**Background**

Mast installers bring one fibre feeder up to a group of radio units and divide it there. They need a sealed, passive outdoor distribution box with one inlet and six outlets. Ready-made duplex leads plug in from outside, and the dividing harness is plugged in inside.

**Goals**

- One duplex inlet and six duplex outlets, giving 12 outgoing fibres.
- Leads change by hand without opening the box.
- Unused ports stay sealed. Their closures open by hand under 30 N and stay with the box.
- Opening the box takes one cross screwdriver, and no fastener may drop from the mast.
- Clear room inside for a fibre coil of 30 mm radius.

**Constraints**

- Volume: 20,000 boxes a year. Other port layouts will follow from the same housing tooling.
- Size: at most 290 x 125 x 90 mm with all ports closed. The housing itself may cover at most 265 x 90 mm of the wall or pole bracket.
- Mass: at most 0.9 kg.
- Sealing: IP67 (0.1 bar for 30 minutes) with every port closed or mated.
- Outdoors in full sun, -20 to +70 °C.
- Loads: 200 N straight pull on any lead; 50 N hand push on a duplex plug.
- Leads: duplex LC plugs to IEC 61754-20, latched in first. A barrel then enters a 21 mm mouth over a key 3 mm wide and 1.5 mm high, opposite the latches. An M26 x 1 sleeve with 4.5 mm of thread draws a flat gasket onto the mouth's end face.
- Wall fixing: M4 pan-head screws.
- The maker moulds plastics and rubber and die-casts, with its own turning and milling. Its moulds take at most one slide and no unscrewing cores.

**Design reasoning**

**What the mast asks for**

Three loads matter: 200 N on a lead, 50 N on a plug, and 0.1 bar of water on every joint. Sun and temperature matter as much, because a long plastic lid bows when one side is hot. The seals must follow that movement.

**Seven ports and a coil in one small box**

Six outlets in one row on a long wall need 5 x 37.5 + 32 = 219.5 mm of flat wall for their nuts. A housing at the full 265 x 90 mm has that. The inlet, in the end wall, would then end about 20 mm from the last outlet's axis, and the two sets of plug tails would cross.

I put three outlets on each long wall, grouped at one end, and the inlet in the middle of the far end wall. The housing comes to 240 x 80 mm. Between the last outlet's nut and the inlet's shank lies a bay 70 mm long and 71 mm wide, which holds the 60 mm coil above the inlet's plug.

If the two rows faced each other squarely, opposing plugs would meet tail to tail. I offset them by 21 mm, so each plug points past the opposite shanks, and its axis clears the nearest one by at least 4.5 mm.

**A housing light enough for metal ports**

Base and lid hold about 275 cm³. In ABS that is 0.29 kg. In die-cast aluminium, even with walls thinned from 3 to 2 mm, it is about 0.5 kg and takes the box to nearly 1 kg. ABS wins.

Both pieces are injection moulded with 1° of draft. Port holes on three walls would need three slides, and a new mould for each layout. The base is therefore moulded blind and the holes are milled, square to the drafted wall so that each port lands flat.

**Sealing a lid that bows**

I expect the lid to bow about 1.0 mm in the sun and 0.5 mm by creep, both still to be tested. A solid 3 mm rubber cord squeezed by 25% gives only 0.75 mm, so it would open. More screws would shorten the span, but a column halfway along would stand among the ports.

The gasket is a loop of closed-cell foam, 3 mm wide and 6.4 mm high, in a groove in the lid. A tongue on the base sinks 2.4 mm into it, or 37%, and the lid's rim lands on the base as the stop. The seal line passes inboard of the screws, so their holes need no seals.

**Four columns that do two jobs**

The lid screws stand at 222 x 62 mm. Steel screws in brass inserts would hold, but they add four inserts and four retaining rings. I choose moulded PA6 screws, M10 x 1.5, running in threads tapped in the base's corner columns, with 8 mm of full thread engaged.

At 1.2 Nm each pulls about 1.2 / (0.2 x 0.010) = 600 N. The head bears on 50 mm² of lid, so 12 MPa. A ridge of 0.9 turn in each lid hole lets the neck slide but stops the thread, which keeps the screw captive. Being under one turn, it can be moulded with straight pins.

The M4 wall screws go down the same columns before the lid goes on. They clamp 4.5 mm of solid floor, outside the seal.

Left loose, they would slide out of the open columns whenever the box is off the wall. The box therefore comes with four M4 x 12 screws, each under a silicone bush that is 0.15 mm oversize in radius in the column. The 8 mm head can't pass the bush's 6.8 mm bore, but a 6 mm driver can. Each screw draws back 8.5 mm, which frees the 7.5 mm that it has in the bracket.

**A port that takes the pull and cannot turn**

The port shell carries the lead's M26 x 1 thread outside and M24 x 1.5 inside. A plastic shell would save mass, but its threads would creep under clamp load at 70 °C and its fine outer thread would wear. Turning from bar would leave the adapter's pocket and the key to be milled, 140,000 times a year. Zinc die casting forms both; the threads, the shoulder and the mouth's end face are then turned, and the shell is plated.

A shoulder lands on the wall outside and a zinc nut pulls from inside. Two flats at right angles fit the hole, so the shell enters one way up and cannot turn. At 2 Nm the nut clamps with about 2 / (0.2 x 0.024) = 420 N, above the 200 N pull. The nuts leave 5.5 mm between them, too little for an open spanner, so a tube key 35.5 mm across takes two flats on each nut.

An EPDM O-ring, 25 x 1.5, sits in a groove 1.15 mm deep in the shoulder and is squeezed by 0.35 / 1.5 = 23%. A groove 0.1 mm off either way gives 17 to 30%.

**Holding the optics**

The adapter is a bought duplex LC type with the SC footprint, sold with its sleeves and dust plugs. Its flange sits in a pocket in the shell's web and stands 0.05 mm proud. A moulded PA6 retainer, drawn down by two 2 x 8 tapping screws, clamps it without play. The optical plane lies 5 mm inside the wall's outer face, so a plain LC lever 18 mm long stands 1 mm out of the mouth and 3 mm out of the shank.

**Closing unused ports**

A threaded metal cap seals well but needs a chain and more than four turns. I use a silicone cap, compression moulded in one piece with strap and ring. Its spigot is 0.3 mm oversize in radius in the bore, and a bead snaps behind the thread. The ring turns on the shell's shoulder. At 37 mm across it clears its neighbour at 37.5 mm pitch.

**Order of assembly**

1. Mill the port holes; drill and tap the columns.
2. Push the adapter into its shell from behind, latches away from the key; add the retainer and its two screws.
3. Fit the O-ring, then the cap.
4. Pass the shell through the wall, flats down, and tighten the nut from inside.
5. Drop a wall screw down each column and press its bush in above it.
6. Lay the gasket in the lid and drive the four screws through until they are captive.
7. Close the box and leak test it.

**Check against the brief**

- Ports: met, one inlet and six outlets, all duplex LC with the M26 x 1 mouth.
- Size: met, 255 x 110 x 81 mm with caps on; housing 240 x 80 mm.
- Mass: met by calculation, 0.785 kg.
- Coil: the bay has room for it, but the inlet's plug runs into the bay at port height, so the coil must lie above it; to be tested with a harness in place.
- IP67: to be tested. If the foam also takes a set of about 0.6 mm, only 2.4 - 1.5 - 0.6 = 0.3 mm of squeeze remains at mid-span. This is the weakest point of the seal. The sum leaves out the flatness of both rims and the air inside, which gains 50 / 293 = 17% of pressure from 20 to 70 °C and lifts the lid. Both must be worked out, and a vent membrane or a stiffer lid drawn if they take up the 0.3 mm.
- 200 N pull: to be tested. The threads and the fresh clamp have margin; bending of the 3 mm wall is the doubt, and creep will lower the clamp load. What is left of it after years at 70 °C has to be calculated; below 200 N, the nut needs a spring washer.
- 50 N push: the adapter's two lugs see 50 / 18.6 = 2.7 MPa; bending of the retainer is to be tested.
- Closures under 30 N: to be tested. They stay with the box, but the folded strap pulls back weakly and an open cap may rest against the lead.
- Lead change by hand: to be tested. It needs no tool and no opened box, but the plug's lever stands only 1 mm out of the mouth. If fingers can't press it there, the adapter's seat must move outward.
- Opening: met, with one cross screwdriver.
- Lid kept from falling: missed. The lid has no tether and must be held. If it slips it can hit someone below, so it must be tethered to the base before release. The 15 mm between the blind end wall and the nearest nut could take a folded strap. Its length, its two fixings and a fold that never gets caught between tongue and gasket have to be worked out with a harness in place. The model doesn't have the tether yet.
- No dropped fasteners: met for the lid screws, which are captive in the lid. For the wall screws, to be tested: each bush overlaps the head by (8 - 6.8) / 2 = 0.6 mm all round, but its grip after years of heat isn't shown. If it slips, the column needs a fixed stop.
- Temperature and sun: to be tested. ABS needs a UV-stabilised grade.
- Wall fixing: met for type and fit, four M4 pan-head screws on seats 4.5 mm thick. At 0.8 Nm each head presses on the ABS with about 1000 / 34 = 29 MPa, so a lower torque or a wider seat must be settled against creep.
- Volume and layouts: met, with one base mould for every layout. Only the lid screw and the cap need a slide, one each, and no mould unscrews.

design.py (build123d, millimetres) builds the pieces and their assembly, and ends with product, the parts list, where each made piece names the folder of its shop programs. Its other words: bodies: what moves as one, the first standing still; joins: how the copies of a body hold; joints: a tree, each at 0 in the pose drawn; after: joints that move first; loose: taken away before the rest moves; order: each copy with the way it comes from, and how far; show: about six seconds of the product at work; stands: false if it is held, hung or bolted down; mounted: what a wall, door or bench holds; bends: pressed aside as the other moves; limbs: a latch, tab or flap that bends as part of its piece; yearly: how many are made in a year; spec: the ratings, loads, sizes and flows of such a product; turn: leaves its place by turning; lead: screwed in along its way; tools: tool points with their payload.

FILE: design.py
"""Sealed FTTA fibre box with one inlet and six outlets."""
from math import radians, tan

from build123d import *


# Enclosure
LENGTH, WIDTH, CORNER_R, FLOOR, EDGE_R = 240, 80, 8.5, 3, 0.8
BASE_H, BASE_BAND, BASE_STEP = 56, 3, 1
LID_H, LID_BAND, LID_STEP = 25, 7.5, 1
DRAFT, PIN_DRAFT, PLAY = 1, 0.6, 0.2
SCREW_X, SCREW_Y = 111, 31
SEAL_INSET, SEAL_R, SEAL_BEND = 2.6, 7.8, 2.4  # the seal line: inside the rim, round each screw, at its bends
TONGUE_W, TONGUE_H, LEDGE_W, LEDGE_Z = 1.2, 2.5, 0.8, 53
GROOVE_W, GROOVE_DEPTH, LIP_W = 2.8, 6.5, 0.9
GASKET_W, GASKET_H, GASKET_R = 3, 6.4, 1.2
BOSS_X, BOSS_Y, END_BOSS_X = 62, 28, 109
BOSS_D, BOSS_H, BOSS_DRAFT, BOSS_HOLE = 9, 6, 8, 3
RIB_L, RIB_W, RIB_H, RIB_DRAFT = 25, 2.2, 5, 4

# Lid screws (M10 x 1.5) and their holes
SCREW_D, SCREW_PITCH, SCREW_CORE = 10, 1.5, 8.5
SCREW_CREST, SCREW_ROOT, SCREW_FLATS = 9.7, 8, 7.8  # moulded under size, to run freely in the tapped columns
NECK_D, NECK_L, THREAD_L, THREAD_LAND, TIP_R = 7.6, 19, 11, 0.3, 3  # a short grip in ABS: tighten to 1.2 N m at most
HEAD_D, HEAD_H, CROSS_L, CROSS_W, CROSS_DEPTH = 12.8, 9.5, 9, 1.8, 6
HOLLOW_D, HOLLOW_DEPTH = 3.6, 35
WELL_D, WELL_DEPTH = 13.2, HEAD_H  # the well centres the head on a ledge of 50 mm2
KEEPER_Z, KEEPER_TURN, THREAD_PLAY = 12, 0.9, 0.15  # a moulded turn of thread in the lid keeps the screw captive
MOUTH_D, MOUTH_DEPTH, TAP_DEPTH = 11, 2, 17
FIX_D, FIX_Z = 4.5, 4.5  # M4 pan-head wall screws (0.8 N m at most) go down the columns and clamp the floor itself
FIX_M, FIX_L, FIX_HEAD_D, FIX_HEAD_H, FIX_LIFT = 4, 12, 8, 3.1, 8.5  # they draw back by FIX_LIFT, clear of the wall
BUSH_D, BUSH_BORE, BUSH_L = 8.8, 6.8, 8  # pressed into the column above each head: a 6 mm driver passes, the head doesn't
CORING_D, CORING_DEPTH, CORING_IN, CORING_OUT = 3.4, 20, 6.1, 3.8  # pins from below thin each column where it meets the walls

# Ports. In a port's frame z runs outward from the wall's face and y points up.
PORT_Z, PORT_PITCH, NEAR_X, FAR_X = 30, 37.5, -84, -63
SHANK_D, SHANK_PITCH, SHANK_L, SHANK_LEAD, RUN_OUT = 24, 1.5, 20, 0.8, 2.5  # M24 x 1.5
FLAT_R, FLAT_ANGLES, HOLE_PLAY = 11, (225, 315), 0.3  # two flats underneath: the shell fits the wall one way up and cannot turn
FLAT_SINK = 0.1  # their cast ends lie this far behind the turned shoulder, so that they never land on the wall first
STOP_D, STOP_H = 31, 2.5  # this shoulder lands on the wall, and the cap's ring lies round it
ORING_D, ORING_CORD = 25, 1.5  # the panel seal
GLAND_D, GLAND_W, GLAND_DEPTH, GLAND_DRAFT = 25.4, 2, 1.15, 3  # its groove in the shoulder: squeezed 23%, filled 80%
FLANGE_D, FLANGE_TOP, COLLAR_D, COLLAR_TOP = 33, 5, 30, 6
# A lead's LC plugs are latched in by hand. Its barrel then slides over the key, and its M26 x 1 sleeve draws its gasket onto the turned rim.
NOSE_D, NOSE_PITCH, NOSE_TOP, NOSE_BORE = 26, 1, 12, 21
KEY_W, KEY_H, KEY_TOP = 3, 1.5, 9.5  # stands opposite the latches, and keeps the barrel from turning
RELIEF_D, RELIEF_W = 24.4, 1.5
BORE_D, BREAK = 20, 0.5
SHELL_WEB, WEB_R, NIP = 2, 0.4, 0.05  # the adapter's flange stands NIP proud of its pocket in the web
NUT_D, NUT_FLATS, NUT_H = 32, 30, 5  # tightened to 2 N m with a short tube key, 35.5 across, that takes the two flats

# Cap. Its ring only tethers it: it turns on the shoulder, and stretches over the flange when a cap is renewed.
RING_D, RING_T, RING_RIM = 37, 2.4, 3  # just under the ports' pitch, so that neighbours don't press on each other
CAP_D, CAP_TOP, CAP_T, CAP_R = 30, 16, 2, 0.8
CAP_GRIP, BEAD = 0.2, 0.6  # the skirt grips the thread and its bead, ramped both ways, snaps behind it
SPIGOT_GRIP, SPIGOT_H, SPIGOT_T = 0.3, 2, 1.5  # seals the bore
STRAP_W, STRAP_T, STRAP_TOP, STRAP_FOLD = 10, 1.2, 24.5, 7.5
TAB_W, TAB_L, PIP_D, PIP_H = 9, 26, 3, 0.8
FACE_D, FACE_GROOVE = 25, 0.8
INLET_CAP_TURN = 70

# Bought duplex LC adapter to IEC 61754-20, with the SC footprint. In its frame z = 0 is the optical plane and the latches face +y.
LC_PITCH, LC_PORT, LC_CATCH, LC_DEPTH, LC_FLOOR, LC_Y = 6.25, 4.69, 9.9, 14.5, 1, -1.2
BODY_W, BODY_H, LUG_W, LUG_T = 12.8, 9.3, 15, 3  # the body, and the short flange at its middle
OPTICAL_Z = -5  # a plain LC lever, 18 long, then stands 1 out of the nose and 3 out of the shank
EAR_W, EAR_WAY, EAR_ROOM, LEVER_W, LEVER_NOTCH = 4.4, 3.3, 4.6, 2.6, 11.5  # the latch's way in; heights are above the ferrule
GUIDE_GAP, GUIDE_TOP, GUIDE_RAMP = 3.4, 6, 1.5  # two ramped ledges hold the plug's frame down
STUB_D, STUB_TOP, STUB_BORE, STUB_LIP, LEAD_IN = 2.9, 4.1, 1.75, 1.4, 0.3
SLEEVE_D, SLEEVE_BORE, SLEEVE_L, SLEEVE_SLIT = 1.62, 1.245, 6.8, 0.2  # a ferrule of 1.249 springs it open
PLUG_W, PLUG_L, PLUG_SOCKET, SOCKET_D = 4.6, 12, 4, 3.1
PLUG_GRIP, CRUSH_D = 0.02, 0.5  # only four light ribs in the socket touch the stub
PLUG_COLLAR, PLUG_COLLAR_T, WAIST_D, KNOB_D, KNOB_L, KNOB_T, KNOB_BORE = 5.2, 0.8, 3.6, 4.6, 4.5, 1.8, 2.4

# Retainer: a black cup that lines the shank. Two screws draw its floor onto the adapter's flange.
RETAINER_D, RETAINER_L, RETAINER_FLOOR, RETAINER_WALL = 19.2, 13.2, 1.5, 0.8
TAPPER_X, TAPPER_PILOT, TAPPER_HOLE = 6.75, 1.6, 2.3
TAPPER_D, TAPPER_L, TAPPER_POINT, TAPPER_HEAD_D, TAPPER_HEAD_H = 2, 8, 1.6, 3.8, 1.6

LID_X, LID_Y, LID_TURN = -118, 107.5, 55.5

SLOPE, PIN_SLOPE = tan(radians(DRAFT)), tan(radians(PIN_DRAFT))
FACE_INSET = BASE_STEP + (BASE_H - PORT_Z) * SLOPE
WALL = SEAL_INSET + TONGUE_W / 2 + LEDGE_W - BASE_STEP + TONGUE_H * SLOPE
SEAT_Z, RETAINER_Z = OPTICAL_Z + LUG_T / 2, OPTICAL_Z - LUG_T / 2
WEB_BACK, WEB_TOP = RETAINER_Z + NIP, SEAT_Z + SHELL_WEB
KEEPER_TOP = KEEPER_Z + 1.5 * SCREW_PITCH
RELIEF_TOP = COLLAR_TOP + RELIEF_W
TAPPERS = [(-TAPPER_X, 0), (TAPPER_X, 0)]
LC_AXES = [(x, LC_Y) for x in (-LC_PITCH / 2, LC_PITCH / 2)]
CORNERS = [(x, y) for x in (-SCREW_X, SCREW_X) for y in (-SCREW_Y, SCREW_Y)]
UP, DOWN = (Align.CENTER, Align.CENTER, Align.MIN), (Align.CENTER, Align.CENTER, Align.MAX)

UPRIGHT = Rot(90 + DRAFT, 0, 0)
NEAR_PORTS = [Pos(NEAR_X + i * PORT_PITCH, FACE_INSET - WIDTH / 2, PORT_Z) * UPRIGHT for i in range(3)]
FAR_PORTS = [Pos(FAR_X + i * PORT_PITCH, WIDTH / 2 - FACE_INSET, PORT_Z) * Rot(0, 0, 180) * UPRIGHT for i in range(3)]
INLET = Pos(LENGTH / 2 - FACE_INSET, 0, PORT_Z) * Rot(0, 0, 90) * UPRIGHT
PORTS = [*NEAR_PORTS, *FAR_PORTS, INLET]


def down_from(z):
    return Plane((0, 0, z), x_dir=(1, 0, 0), z_dir=(0, 0, -1))


def seal_outline(inward=0, ledge=0, bend=None):
    """What the seal line encloses, drawn in by `inward`, and by `ledge` more along the straight walls."""
    inset, radius = SEAL_INSET + inward + ledge, SEAL_R + inward
    with BuildSketch() as outline:
        Rectangle(LENGTH - 2 * inset, WIDTH - 2 * inset)
        with GridLocations(2 * SCREW_X + WIDTH / 2, 2 * SCREW_Y + WIDTH / 2, 2, 2):
            RectangleRounded(WIDTH / 2 + 2 * radius, WIDTH / 2 + 2 * radius, radius, mode=Mode.SUBTRACT)
        bends = [v for v in outline.vertices() if abs(v.X) > SCREW_X + 1 or abs(v.Y) > SCREW_Y + 1]
        fillet(bends, bend or SEAL_BEND - inward)
    return outline.sketch


def tub(height, band, step):
    """The outside of base or lid: drafted walls under a rim band."""
    with BuildPart() as body:
        with BuildSketch(down_from(height)):
            RectangleRounded(LENGTH - 2 * step, WIDTH - 2 * step, CORNER_R - step)
        extrude(amount=height, taper=DRAFT)
        fillet(body.edges().group_by(Axis.Z)[0], EDGE_R)
        with BuildSketch(down_from(height)):
            RectangleRounded(LENGTH, WIDTH, CORNER_R)
        extrude(amount=band, taper=DRAFT)
    return body.part


def corner_pins(plane, d, depth):
    """The room that four drafted core pins leave at the screws."""
    with BuildPart() as pins:
        with BuildSketch(plane), Locations(*CORNERS):
            Circle(d / 2)
        extrude(amount=depth, taper=PIN_DRAFT)
    return pins.part


def base_moulding():
    top = BASE_H + TONGUE_H
    with BuildPart() as base:
        add(tub(BASE_H, BASE_BAND, BASE_STEP))
        extrude(Plane.XY.offset(BASE_H) * seal_outline(-TONGUE_W / 2), TONGUE_H)
        extrude(down_from(top) * seal_outline(TONGUE_W / 2), top - LEDGE_Z, taper=DRAFT, mode=Mode.SUBTRACT)
        room = seal_outline(TONGUE_W / 2 + (top - LEDGE_Z) * SLOPE, LEDGE_W, 2 * EDGE_R)
        extrude(down_from(LEDGE_Z) * room, LEDGE_Z - FLOOR, taper=DRAFT, mode=Mode.SUBTRACT)
        fillet(base.edges().filter_by_position(Axis.Z, FLOOR - 0.1, FLOOR + 0.1), EDGE_R / 2)
        # floor bosses for a tray or fibre ties; those along the near wall mirror the far ones
        ends = [(-END_BOSS_X, 0), (END_BOSS_X, 0)]
        bosses = ends + [(x, y) for x in (-BOSS_X, 0, BOSS_X) for y in (-BOSS_Y, BOSS_Y)]
        with BuildSketch(Plane.XY.offset(FLOOR)):
            with Locations(*ends):
                Rectangle(RIB_W, RIB_L)
            with GridLocations(0, 2 * BOSS_Y, 1, 2):
                Rectangle(RIB_L, RIB_W)
        extrude(amount=RIB_H, taper=RIB_DRAFT)
        with BuildSketch(Plane.XY.offset(FLOOR)), Locations(*bosses):
            Circle(BOSS_D / 2)
        extrude(amount=BOSS_H, taper=BOSS_DRAFT)
        with BuildSketch(down_from(FLOOR + BOSS_H)), Locations(*bosses):
            Circle(BOSS_HOLE / 2)
        extrude(amount=BOSS_H, taper=DRAFT, mode=Mode.SUBTRACT)
        # corner columns, cored right through
        add(corner_pins(down_from(BASE_H), MOUTH_D, MOUTH_DEPTH), mode=Mode.SUBTRACT)
        add(corner_pins(down_from(BASE_H), SCREW_CORE, BASE_H - FIX_Z), mode=Mode.SUBTRACT)
        add(corner_pins(down_from(FIX_Z), FIX_D, FIX_Z), mode=Mode.SUBTRACT)
        with BuildSketch():
            for dx, dy in ((-CORING_IN, CORING_OUT), (CORING_OUT, -CORING_IN)):
                with GridLocations(2 * (SCREW_X + dx), 2 * (SCREW_Y + dy), 2, 2):
                    Circle(CORING_D / 2)
        extrude(amount=CORING_DEPTH, taper=PIN_DRAFT, mode=Mode.SUBTRACT)
    return base.part


def make_base():
    with BuildSketch() as port_hole:
        Circle((SHANK_D + HOLE_PLAY) / 2)
        for angle in FLAT_ANGLES:
            with PolarLocations(FLAT_R + HOLE_PLAY / 2, 1, angle):
                Rectangle(SHANK_D, SHANK_D, align=(Align.MIN, Align.CENTER), mode=Mode.SUBTRACT)
    with BuildPart() as base:
        add(base_moulding())
        with BuildSketch(*PORTS):
            add(port_hole.sketch)
        extrude(amount=WALL + 1, both=True, mode=Mode.SUBTRACT)
        with Locations((0, 0, BASE_H)), Locations(*CORNERS):
            Cylinder(SCREW_CORE / 2, BASE_H - FIX_Z, align=DOWN, mode=Mode.SUBTRACT)
            Cylinder(SCREW_D / 2, TAP_DEPTH, align=DOWN, mode=Mode.SUBTRACT)
    return base.part


def thread_turn(root, crest, half_land, turns=1):
    """A 60 degree thread groove or ridge between two radii, from the +x side at z = 0."""
    half_wide = half_land + (crest - root) * tan(radians(30))
    with BuildPart() as turn:
        with BuildSketch(Plane.XZ):
            Polygon((root, -half_land), (crest, -half_wide), (crest, half_wide), (root, half_land), align=None)
        sweep(path=Edge.make_helix(SCREW_PITCH, turns * SCREW_PITCH, root), is_frenet=True)
    return turn.part


def make_lid():
    with BuildPart() as lid:
        add(tub(LID_H, LID_BAND, LID_STEP))
        extrude(down_from(LID_H) * seal_outline(-GROOVE_W / 2), GROOVE_DEPTH, taper=PIN_DRAFT, mode=Mode.SUBTRACT)
        extrude(Plane.XY.offset(LID_H - GROOVE_DEPTH) * seal_outline(GROOVE_W / 2 - 0.05), GROOVE_DEPTH, taper=PIN_DRAFT)
        extrude(down_from(LID_H) * seal_outline(GROOVE_W / 2 + LIP_W, bend=EDGE_R / 2), LID_H - FLOOR, taper=DRAFT, mode=Mode.SUBTRACT)
        fillet(lid.edges().filter_by_position(Axis.Z, FLOOR - 0.1, FLOOR + 0.1), EDGE_R / 2)
        add(corner_pins(Plane.XY, WELL_D, WELL_DEPTH), mode=Mode.SUBTRACT)
        add(corner_pins(down_from(LID_H), MOUTH_D, LID_H - KEEPER_TOP), mode=Mode.SUBTRACT)
        with Locations(*CORNERS):
            Cylinder(SCREW_CREST / 2 + THREAD_PLAY, LID_H, align=UP, mode=Mode.SUBTRACT)
        keeper = thread_turn(SCREW_ROOT / 2 + THREAD_PLAY, SCREW_CREST / 2 + THREAD_PLAY + 0.1, THREAD_LAND / 2, KEEPER_TURN)
        with Locations((0, 0, KEEPER_Z)), Locations(*CORNERS):
            add(keeper)
    return lid.part


def make_gasket():
    path = seal_outline().wire()
    with BuildPart() as gasket:
        with BuildSketch(Plane(path @ 0, x_dir=(0, 0, 1), z_dir=path % 0)):
            RectangleRounded(GASKET_H, GASKET_W, GASKET_R)
        sweep(path=path)
    return gasket.part


def screw_recess():
    """The cross for the driver and the hollow under it."""
    with BuildPart() as recess:
        for turn in (0, 90):
            with BuildSketch(Plane.XY.offset(-HEAD_H)):
                Rectangle(CROSS_L, CROSS_W, rotation=turn)
            with BuildSketch(Plane.XY.offset(CROSS_DEPTH - HEAD_H)):
                Rectangle(CROSS_L / 2, CROSS_W - 0.3, rotation=turn)
            loft()
        with BuildSketch(Plane.XY.offset(-HEAD_H)):
            Circle(HOLLOW_D / 2)
        extrude(amount=HOLLOW_DEPTH, taper=PIN_DRAFT)
    return recess.part


def make_screw():
    """z = 0 is the face under the head; the shank points to +z."""
    groove = thread_turn(SCREW_ROOT / 2, SCREW_CREST / 2 + 0.05, THREAD_LAND / 2)
    with BuildPart() as screw:
        with Locations((0, 0, NECK_L)):
            Cylinder(SCREW_CREST / 2, THREAD_L, align=UP)
        fillet(screw.edges().sort_by(Axis.Z)[-1], TIP_R)
        for i in range(-1, int(THREAD_L / SCREW_PITCH)):
            add(Pos(0, 0, NECK_L + i * SCREW_PITCH) * groove, mode=Mode.SUBTRACT)
        Box(SCREW_FLATS, 2 * SCREW_D, NECK_L + THREAD_L, align=UP, mode=Mode.INTERSECT)  # flats at the mould's parting
        Cylinder(NECK_D / 2, NECK_L, align=UP)
        Cylinder(HEAD_D / 2, HEAD_H, align=DOWN)
        fillet(screw.edges().sort_by(Axis.Z)[0], EDGE_R / 2)
        add(screw_recess(), mode=Mode.SUBTRACT)
    return screw.part


def make_wall_screw():
    """z = 0 is the face under the head; the shank points to -z."""
    with BuildPart() as screw:
        Cylinder(FIX_HEAD_D / 2, FIX_HEAD_H, align=UP)
        fillet(screw.edges().sort_by(Axis.Z)[-1], BREAK)
        with Locations((0, 0, FIX_HEAD_H)), PolarLocations(0, 2, angular_range=180):
            Box(FIX_HEAD_D / 2, 1, FIX_HEAD_H / 2, align=DOWN, mode=Mode.SUBTRACT)
        Cylinder(FIX_M / 2, FIX_L, align=DOWN)
    return screw.part


def make_bush():
    """z = 0 stops the wall screw's head."""
    with BuildPart() as bush:
        Cylinder(BUSH_D / 2, BUSH_L, align=UP)
        Cylinder(BUSH_BORE / 2, BUSH_L, align=UP, mode=Mode.SUBTRACT)
    return bush.part


def shell_body(outline):
    """A shell with this outside (radius, z), and with its bores, web, key, seal groove and flats as cast."""
    (_, tail), (_, nose) = outline[0], outline[-1]

    def nose_bore(z):
        return NOSE_BORE / 2 - (NOSE_TOP - z) * SLOPE, z

    def tail_bore(z):
        return BORE_D / 2 - (z + SHANK_L) * SLOPE, z

    with BuildPart() as shell:
        with BuildSketch(Plane.XZ) as section:
            Polygon(*outline, nose_bore(nose), nose_bore(WEB_TOP), (0, WEB_TOP), (0, WEB_BACK), tail_bore(WEB_BACK), tail_bore(tail), align=None)
            fillet([v for v in section.vertices() if 1 < v.X < NOSE_BORE / 2 and WEB_BACK - 1 < v.Y < WEB_TOP + 1], WEB_R)
            with Locations(((GLAND_D + GLAND_W) / 2, GLAND_DEPTH)):
                Trapezoid(GLAND_W + 2 * GLAND_DEPTH * tan(radians(GLAND_DRAFT)), 2 * GLAND_DEPTH, 90 - GLAND_DRAFT,
                          align=(Align.CENTER, Align.MAX), mode=Mode.SUBTRACT)
        revolve()
        with BuildSketch(down_from(KEY_TOP)), Locations((NOSE_BORE / 2 - KEY_H, 0)):
            RectangleRounded(KEY_H + BREAK, KEY_W, BREAK, align=(Align.MIN, Align.CENTER))
        extrude(amount=KEY_TOP - WEB_TOP, taper=-DRAFT)
        # the adapter's pocket and window, and the pilot holes for the retainer's screws
        for width, top in ((LUG_W, SEAT_Z), (BODY_W, WEB_TOP)):
            with BuildSketch(down_from(top)):
                RectangleRounded(BODY_H + PLAY + 2 * (WEB_TOP - top) * SLOPE, width + PLAY, BREAK)
            extrude(amount=top - WEB_BACK, taper=-DRAFT, mode=Mode.SUBTRACT)
        with BuildSketch(down_from(WEB_TOP)), Locations(*TAPPERS):
            Circle(TAPPER_PILOT / 2)
        extrude(amount=WEB_TOP - WEB_BACK, taper=-PIN_DRAFT, mode=Mode.SUBTRACT)
        # the flats run out in the seal groove, and leave the shoulder round it whole
        with BuildPart(mode=Mode.SUBTRACT):
            for angle in FLAT_ANGLES:
                with BuildSketch(Plane.XZ.rotated((0, 0, angle))):
                    Polygon((FLAT_R, FLAT_SINK), (FLAT_R + tail * PIN_SLOPE, tail), (SHANK_D, tail), (SHANK_D, FLAT_SINK), align=None)
                extrude(amount=SHANK_D, both=True)
            Cylinder((GLAND_D + GLAND_W) / 2, 3 * SHANK_L, mode=Mode.INTERSECT)
    return shell.part


def make_shell():
    shank, stop, flange, collar, nose, relief = (d / 2 for d in (SHANK_D, STOP_D, FLANGE_D, COLLAR_D, NOSE_D, RELIEF_D))
    return shell_body([(shank - SHANK_LEAD, -SHANK_L), (shank, SHANK_LEAD - SHANK_L), (shank, 0), (stop, 0), (stop, STOP_H),
                       (flange, STOP_H), (flange, FLANGE_TOP - BREAK), (flange - BREAK, FLANGE_TOP),
                       (collar, FLANGE_TOP), (collar, COLLAR_TOP - BREAK), (collar - BREAK, COLLAR_TOP),
                       (relief, COLLAR_TOP), (relief, RELIEF_TOP), (nose, RELIEF_TOP), (nose, NOSE_TOP - BREAK), (nose - BREAK, NOSE_TOP)])


def make_oring():
    with BuildPart() as oring:
        Torus((ORING_D + ORING_CORD) / 2, ORING_CORD / 2)
    return oring.part


def nut_body():
    """z = 0 bears on the wall."""
    with BuildPart() as nut:
        with BuildSketch():
            Circle(NUT_D / 2)
            Rectangle(NUT_FLATS, NUT_D, mode=Mode.INTERSECT)
        extrude(amount=NUT_H, taper=2 * DRAFT)
        chamfer(nut.edges().group_by(Axis.Z)[-1], BREAK)
    return nut.part


def make_nut():
    with BuildPart() as nut:
        add(nut_body())
        Hole(SHANK_D / 2)
    return nut.part

def make_cap():
    """Drawn shut: skirt and spigot stand into the shell by what they are squeezed."""
    skirt, bead, bore = COLLAR_TOP + PLAY, NOSE_D / 2 - BEAD, NOSE_D / 2 - CAP_GRIP
    spigot, lip, roof = NOSE_BORE / 2 + SPIGOT_GRIP, NOSE_TOP - SPIGOT_H, CAP_TOP - CAP_T
    with BuildPart() as cap:
        with BuildSketch(Plane.XZ) as section:
            Polygon((0, roof), (spigot - SPIGOT_T, roof), (spigot - SPIGOT_T, lip), (spigot - BREAK, lip), (spigot, lip + BREAK),
                    (spigot, NOSE_TOP), (bore, NOSE_TOP), (bore, RELIEF_TOP), (bead, RELIEF_TOP - (bore - bead)), (bead, skirt + BREAK),
                    (bead + BREAK, skirt), (CAP_D / 2, skirt), (CAP_D / 2, CAP_TOP), (0, CAP_TOP), align=None)
            fillet(section.vertices().group_by(Axis.Y)[-1].sort_by(Axis.X)[-1], CAP_R)
            with Locations((FACE_D / 2, CAP_TOP)):
                Circle(FACE_GROOVE / 2, mode=Mode.SUBTRACT)
            inner, rim = (STOP_D + PLAY) / 2, FLANGE_D / 2 + PLAY
            Polygon((inner, 0), (RING_D / 2, 0), (RING_D / 2, RING_RIM - BREAK), (RING_D / 2 - BREAK, RING_RIM), (rim, RING_RIM),
                    (rim, RING_T), (inner, RING_T), align=None)
        revolve()
        with BuildSketch(Plane.YZ):
            with BuildLine():
                apex, foot, head = STRAP_TOP - STRAP_T / 2, RING_RIM / 2, CAP_TOP - CAP_T / 2
                lead = Line((RING_D / 2 - 1, foot), (apex - STRAP_FOLD + foot, foot))
                rise = JernArc(lead @ 1, lead % 1, STRAP_FOLD - foot, 90)
                fall = JernArc(rise @ 1, rise % 1, head - STRAP_FOLD, 90)
                Line(fall @ 1, (CAP_D / 2 - 2 * CAP_R, head))
                offset(amount=STRAP_T / 2, side=Side.BOTH)
            make_face()
        extrude(amount=STRAP_W / 2, both=True)
        with BuildSketch(down_from(CAP_TOP)):
            SlotCenterPoint((0, CAP_D / 2), (0, TAB_L - TAB_W / 2), TAB_W)
            Circle(CAP_D / 2 - CAP_R - PLAY, mode=Mode.SUBTRACT)
        extrude(amount=CAP_T)
        with Locations((0, TAB_W / 2 - TAB_L, CAP_TOP)):
            Cone(PIP_D / 2, PIP_D / 4, PIP_H, align=UP)
    return cap.part

def lc_port():
    """The room in one LC port, about its ferrule. The latch's ears pass under the catch and spring up behind it."""
    over_ferrule = (Align.CENTER, Align.MIN, Align.MIN)
    with BuildPart() as port:
        with Locations((0, 0, LC_FLOOR)):
            Box(LC_PORT, LC_PORT, LC_DEPTH, align=UP)
            Box(GUIDE_GAP, EAR_WAY, LC_DEPTH, align=over_ferrule)
            Box(LEVER_W, EAR_ROOM, LC_DEPTH, align=over_ferrule)
        with Locations((0, 0, LEVER_NOTCH)):
            Box(LEVER_W, BODY_H, LC_DEPTH, align=over_ferrule)
        with BuildSketch(Plane.YZ):
            Polygon((LC_PORT / 2, GUIDE_TOP), (EAR_WAY, GUIDE_TOP + GUIDE_RAMP), (EAR_WAY, LC_FLOOR), (EAR_ROOM, LC_FLOOR), (EAR_ROOM, LC_CATCH),
                    (EAR_WAY, LC_CATCH), (EAR_WAY, LC_DEPTH), (LC_PORT / 2, LC_DEPTH), align=None)
        extrude(amount=EAR_W / 2, both=True)
        # the stub, in which the sleeve floats behind a funnelled lip
        Cylinder(STUB_D / 2, STUB_TOP, align=UP, mode=Mode.SUBTRACT)
        Cylinder(STUB_BORE / 2, (SLEEVE_L + PLAY) / 2, align=UP)
        Cylinder(STUB_LIP / 2, STUB_TOP, align=UP)
        with Locations((0, 0, STUB_TOP)):
            Cone(STUB_LIP / 2, STUB_LIP / 2 + LEAD_IN, LEAD_IN, align=DOWN)
    return port.part


def make_adapter():
    port = lc_port()
    with BuildPart() as adapter:
        for width, length in ((BODY_W, LC_DEPTH), (LUG_W, LUG_T / 2)):
            with BuildSketch():
                RectangleRounded(width, BODY_H, BREAK)
            extrude(amount=length)
        with Locations(*LC_AXES):
            add(port, mode=Mode.SUBTRACT)
        mirror(about=Plane.XY)
    return adapter.part


def make_sleeve():
    with BuildPart() as sleeve:
        Cylinder(SLEEVE_D / 2, SLEEVE_L)
        Hole(SLEEVE_BORE / 2)
        Box(SLEEVE_D, SLEEVE_SLIT, SLEEVE_L, align=(Align.MIN, Align.CENTER, Align.CENTER), mode=Mode.SUBTRACT)
    return sleeve.part


def make_dust_plug():
    """z = 0 lies on the adapter's face. Fingertips catch behind the knob."""
    with BuildPart() as plug:
        with BuildSketch(down_from(0)):
            RectangleRounded(PLUG_W, PLUG_W, BREAK)
        extrude(amount=PLUG_L)
        Box(PLUG_COLLAR, PLUG_COLLAR, PLUG_COLLAR_T, align=UP)
        Cylinder(WAIST_D / 2, KNOB_L, align=UP)
        with Locations((0, 0, KNOB_L)):
            Cylinder(KNOB_D / 2, KNOB_T, align=DOWN)
            fillet(plug.edges().sort_by(Axis.Z)[-1], BREAK)
            Cylinder(KNOB_BORE / 2, KNOB_L, align=DOWN, mode=Mode.SUBTRACT)
        with BuildSketch(Plane.XY.offset(-PLUG_L)):
            Circle(SOCKET_D / 2)
            with PolarLocations((STUB_D + CRUSH_D) / 2 - PLUG_GRIP, 4, start_angle=45):
                Circle(CRUSH_D / 2, mode=Mode.SUBTRACT)
        extrude(amount=PLUG_SOCKET, mode=Mode.SUBTRACT)
        with Locations((0, 0, -PLUG_L)):
            Cone(SOCKET_D / 2 + LEAD_IN, SOCKET_D / 2 - LEAD_IN, 2 * LEAD_IN, align=UP, mode=Mode.SUBTRACT)
    return plug.part


def make_retainer():
    """z = 0 bears on the adapter's flange."""
    with BuildPart() as retainer:
        with BuildSketch():
            Circle(RETAINER_D / 2)
        extrude(amount=RETAINER_L, taper=-DRAFT)
        chamfer(retainer.edges().sort_by(Axis.Z)[0], WEB_R)
        with BuildSketch(Plane.XY.offset(RETAINER_FLOOR)):
            Circle(RETAINER_D / 2 - RETAINER_WALL)
        extrude(amount=RETAINER_L, taper=-DRAFT, mode=Mode.SUBTRACT)
        with BuildSketch():
            RectangleRounded(BODY_H + PLAY, BODY_W + PLAY, BREAK)
            with Locations(*TAPPERS):
                Circle(TAPPER_HOLE / 2)
        extrude(amount=RETAINER_FLOOR, mode=Mode.SUBTRACT)
    return retainer.part


def make_tapper():
    with BuildPart() as tapper:
        Cylinder(TAPPER_HEAD_D / 2, TAPPER_HEAD_H, align=UP)
        fillet(tapper.edges().sort_by(Axis.Z)[-1], BREAK)
        with Locations((0, 0, TAPPER_HEAD_H)), PolarLocations(0, 2, angular_range=180):
            Box(TAPPER_D, BREAK, TAPPER_HEAD_H / 2, align=DOWN, mode=Mode.SUBTRACT)
        Cylinder(TAPPER_D / 2, TAPPER_L - TAPPER_POINT, align=DOWN)
        with Locations((0, 0, -TAPPER_L)):
            Cone(TAPPER_D / 10, TAPPER_D / 2, TAPPER_POINT, align=UP)
    return tapper.part


BENCH = Pos(LID_X, LID_Y) * Rot(0, 0, LID_TURN)
SCREWS = [BENCH * Pos(x, y, WELL_DEPTH) for x, y in CORNERS]
WALL_SCREWS = [Pos(x, y, FIX_Z + FIX_LIFT) for x, y in CORNERS]  # drawn back against their bushes
CAPS = [*NEAR_PORTS, *FAR_PORTS, INLET * Rot(0, 0, INLET_CAP_TURN)]
ADAPTERS = [port * Pos(0, 0, OPTICAL_Z) * Rot(0, 0, 90) * Rot(0, 180, 0) for port in PORTS]
FERRULES = [adapter * Pos(x, y) for adapter in ADAPTERS for x, y in LC_AXES]
RETAINERS = [port * Pos(0, 0, RETAINER_Z) * Rot(0, 180, 0) for port in PORTS]

if __name__ == "__main__":
    screw, shell, oring, nut, cap = make_screw(), make_shell(), make_oring(), make_nut(), make_cap()
    adapter, sleeve, plug, retainer, tapper = make_adapter(), make_sleeve(), make_dust_plug(), make_retainer(), make_tapper()
    wall_screw, bush = make_wall_screw(), make_bush()
    assembly = Compound(children=[
        Location() * make_base(),  # Base-1
        BENCH * make_lid(),  # Lid-1
        BENCH * Pos(0, 0, LID_H - GROOVE_DEPTH + GASKET_H / 2) * make_gasket(),  # Lid gasket-1
        *[place * screw for place in SCREWS],  # Lid screw
        *[place * wall_screw for place in WALL_SCREWS],  # Wall screw
        *[place * Pos(0, 0, FIX_HEAD_H) * bush for place in WALL_SCREWS],  # Wall screw bush
        *[port * shell for port in PORTS],  # Port shell
        *[port * Pos(0, 0, GLAND_DEPTH / 2) * oring for port in PORTS],  # Port O-ring
        *[port * Pos(0, 0, -WALL) * Rot(0, 180, 0) * nut for port in PORTS],  # Port nut
        *[place * cap for place in CAPS],  # Cap
        *[place * adapter for place in ADAPTERS],  # LC adapter
        *[place * sleeve for place in FERRULES],  # Split sleeve
        *[place * Pos(0, 0, LC_DEPTH) * plug for place in FERRULES],  # Dust plug
        *[place * retainer for place in RETAINERS],  # Adapter retainer
        *[place * Pos(x, y, RETAINER_FLOOR) * tapper for place in RETAINERS for x, y in TAPPERS],  # Retainer screw
    ])


def point(place, *local):
    return list((place * Pos(*local)).position)


def way(place, *local):
    return list((place * Pos(*local)).position - place.position)


def port_steps(n, port):
    """The adapter is screwed into its shell on the bench, latches away from the key; the shell then goes through the wall."""
    out, back = way(port, 0, 0, 1), way(port, 0, 0, -1)
    pair = (2 * n - 1, 2 * n)
    socket = [{"put": [f"Port shell-{n}"]},
              {"put": [f"LC adapter-{n}", *[f"{name}-{k}" for name in ("Split sleeve", "Dust plug") for k in pair]], "from": back, "travel": 35},
              {"put": [f"Adapter retainer-{n}"], "from": back, "travel": 25},
              {"put": [f"Retainer screw-{k}" for k in pair], "from": back, "travel": 25},
              {"put": [f"Port O-ring-{n}"], "from": back, "travel": 30},
              # the ring stretches over the shoulder, the strap bends round the flange and the cap is pressed on the nose
              {"put": [f"Cap-{n}"], "in_place": "opened"}]
    return [{"group": f"port {n}", "steps": socket}, {"put": [f"@port {n}"], "from": out, "travel": 35},
            {"put": [f"Port nut-{n}"], "path": [way(port, 0, 0, -22.5), [0, 0, 50]]}]


ALONG, FLIP = (Vector(1, 0, 0).rotate(Axis.Z, turn) for turn in (LID_TURN, LID_TURN / 2))
CARRY = ALONG * (-FLIP.dot(Vector(LID_X, LID_Y)) / FLIP.dot(ALONG)) + Vector(0, 0, 175)
FLIP_AT = (Vector(LID_X, LID_Y, BASE_H + LID_H) - CARRY) / 2
SHUT, LIFTED = CARRY.length, CARRY.length + 30
SCREW_TRAVEL = WELL_DEPTH + NECK_L + THREAD_L - LID_H
GREY, BLUE = "#d5d4cc plastic", "#0f6cb0 plastic"
ADAPTER = "duplex LC/UPC adapter, IEC 61754-20, SC footprint with short flange, sold with its zirconia sleeves and dust plugs"
NUMBERS, SCREW_NUMBERS = range(1, len(PORTS) + 1), range(1, len(SCREWS) + 1)
product = {
    "name": "Sealed FTTA fibre distribution box, 1 inlet and 6 outlets",
    "yearly": 20000,
    "pieces": {
        "Base": {"folder": "base", "material": "ABS", "finish": GREY},
        "Lid": {"folder": "lid", "material": "ABS", "finish": GREY},
        "Lid gasket": {"folder": "gasket", "material": "foam", "finish": "black rubber"},
        "Lid screw": {"folder": "screw", "material": "PA6", "finish": GREY,
                      "threads": [{"male": True, "d": SCREW_D, "pitch": SCREW_PITCH, "from": [0, 0, NECK_L + THREAD_L], "to": [0, 0, NECK_L]}]},
        "Port shell": {"folder": "shell", "material": "zinc", "finish": "chrome",
                       "threads": [{"male": True, "d": SHANK_D, "pitch": SHANK_PITCH, "from": [0, 0, -SHANK_L], "to": [0, 0, -RUN_OUT]},
                                   {"male": True, "d": NOSE_D, "pitch": NOSE_PITCH, "from": [0, 0, NOSE_TOP], "to": [0, 0, RELIEF_TOP]}]},
        "Port nut": {"folder": "nut", "material": "zinc", "finish": "chrome",
                     "threads": [{"male": False, "d": SHANK_D, "pitch": SHANK_PITCH, "from": [0, 0, 0], "to": [0, 0, NUT_H]}]},
        "Cap": {"folder": "cap", "material": "silicone", "finish": "black rubber"},
        "Wall screw bush": {"folder": "bush", "material": "silicone", "finish": "black rubber"},
        "Port O-ring": {"bought": f"ORING {ORING_D}x{ORING_CORD}", "material": "rubber EPDM", "finish": "black rubber"},
        "LC adapter": {"bought": ADAPTER, "material": "PBT-GF30", "finish": BLUE, "grams": 2.5},
        "Split sleeve": {"bought": ADAPTER, "material": "ceramic", "finish": "white plastic", "grams": 0.03},
        "Dust plug": {"bought": ADAPTER, "material": "HDPE", "finish": "white plastic", "grams": 0.2},
        "Adapter retainer": {"folder": "retainer", "material": "PA6", "finish": "black plastic"},
        "Retainer screw": {"bought": f"TAPPING {TAPPER_D}x{TAPPER_L}", "material": "stainless steel 304", "finish": "blackened steel"},
        "Wall screw": {"bought": f"ISO 7045 M{FIX_M}x{FIX_L}", "material": "stainless steel 304", "finish": "blackened steel"},
    },
    "bodies": {"box": ["Base-1"], "lid": ["Lid-1", "Lid gasket-1"], **{f"screw {n}": [f"Lid screw-{n}"] for n in SCREW_NUMBERS},
               **{f"wall screw {n}": [f"Wall screw-{n}"] for n in SCREW_NUMBERS}},
    "joins": [["Lid gasket-1", "Lid-1", "press"], *[[f"Cap-{n}", f"Port shell-{n}", "snap"] for n in NUMBERS],
              *[[f"Wall screw bush-{n}", "Base-1", "press"] for n in SCREW_NUMBERS]],
    "bends": [["Lid gasket-1", "Base-1"]],  # the tongue presses the foam down by 37% of its height
    "joints": [{"name": "lid", "type": "turn-slide", "on": "box", "moves": "lid", "at": list(FLIP_AT), "axis": list(CARRY.normalized()), "about": list(FLIP),
                "range": {"slide": [0, LIFTED], "turn": [0, 180]}, "after": {"lid.slide": LIFTED}, "loose": True},
               # A screw slides and turns freely in the lid; in the base's thread it advances one pitch a turn
               *[{"name": f"screw {n}", "type": "turn-slide", "on": "lid", "moves": f"screw {n}", "at": list(place.position), "axis": [0, 0, 1],
                  "range": {"slide": [-SCREW_TRAVEL, 0]}, "after": {"lid.slide": LIFTED}} for n, place in enumerate(SCREWS, 1)],
               # A wall screw slides and turns freely between the floor and its bush
               *[{"name": f"wall screw {n}", "type": "turn-slide", "on": "box", "moves": f"wall screw {n}", "at": list(place.position), "axis": [0, 0, 1],
                  "range": {"slide": [-FIX_LIFT, 0]}} for n, place in enumerate(WALL_SCREWS, 1)]],
    "limbs": [{"name": f"cap {n}", "of": f"Cap-{n}", "box": [[-CAP_D, -CAP_D, COLLAR_TOP], [CAP_D, CAP_D, CAP_TOP + CAP_T]],
               "at": point(place, 0, STRAP_TOP - STRAP_T / 2, COLLAR_TOP), "axis": way(place, -1, 0, 0), "range": [0, 150]} for n, place in enumerate(CAPS, 1)],
    "order": [{"put": ["Base-1"]}, *[step for n, port in zip(NUMBERS, PORTS) for step in port_steps(n, port)],
              *[{"put": [f"{name}-{n}"], "from": [0, 0, 1], "travel": 60} for n in SCREW_NUMBERS for name in ("Wall screw", "Wall screw bush")],
              {"group": "lid", "steps": [{"put": ["Lid-1"]}, {"put": ["Lid gasket-1"], "from": [0, 0, 1], "travel": 10},
                                         *[{"put": [f"Lid screw-{n}"], "from": [0, 0, -1], "travel": 40, "lead": SCREW_PITCH, "at": list(place.position)}
                                           for n, place in enumerate(SCREWS, 1)]]},
              {"put": ["@lid"], "from": [0, 0, 1], "travel": 40}],
    "show": [{"move": {"lid.slide": SHUT / 2}, "seconds": 0.6},
             {"move": {"lid.slide": LIFTED, "lid.turn": 180, **{f"screw {n}.slide": -SCREW_TRAVEL for n in SCREW_NUMBERS}}, "seconds": 1.2},
             {"move": {"lid.slide": SHUT}, "seconds": 0.6},
             {"move": {f"screw {n}.{k}": v for n in SCREW_NUMBERS for k, v in (("slide", 0), ("turn", 360 * SCREW_TRAVEL / SCREW_PITCH))}, "seconds": 1.6},
             {"move": {f"cap {n}": 100 for n in NUMBERS}, "seconds": 1.5}],
    "stands": False, "mounted": ["Base-1"],  # by the four M4 wall screws, drawn back in their columns
    "spec": {"ip": 67, "watts": 0, "grams": 785,  # IP67 with the lid screwed down and each port capped or mated
             "mates": [["LC adapter-1", "LC adapter"], ["Port shell-1", "M26x1"]],
             # the base stays on its wall; the lid comes off to change the harness
             "swap": {"pull": [0, 0, 1], "grip": "Lid-1", "tools": True, "undo": [f"Lid screw-{n}" for n in SCREW_NUMBERS]},
             "loads": [{"on": "Port shell-2", "newtons": 200, "way": [0, -1, 0]}, {"on": "Port shell-7", "newtons": 200, "way": [1, 0, 0]}]},
}
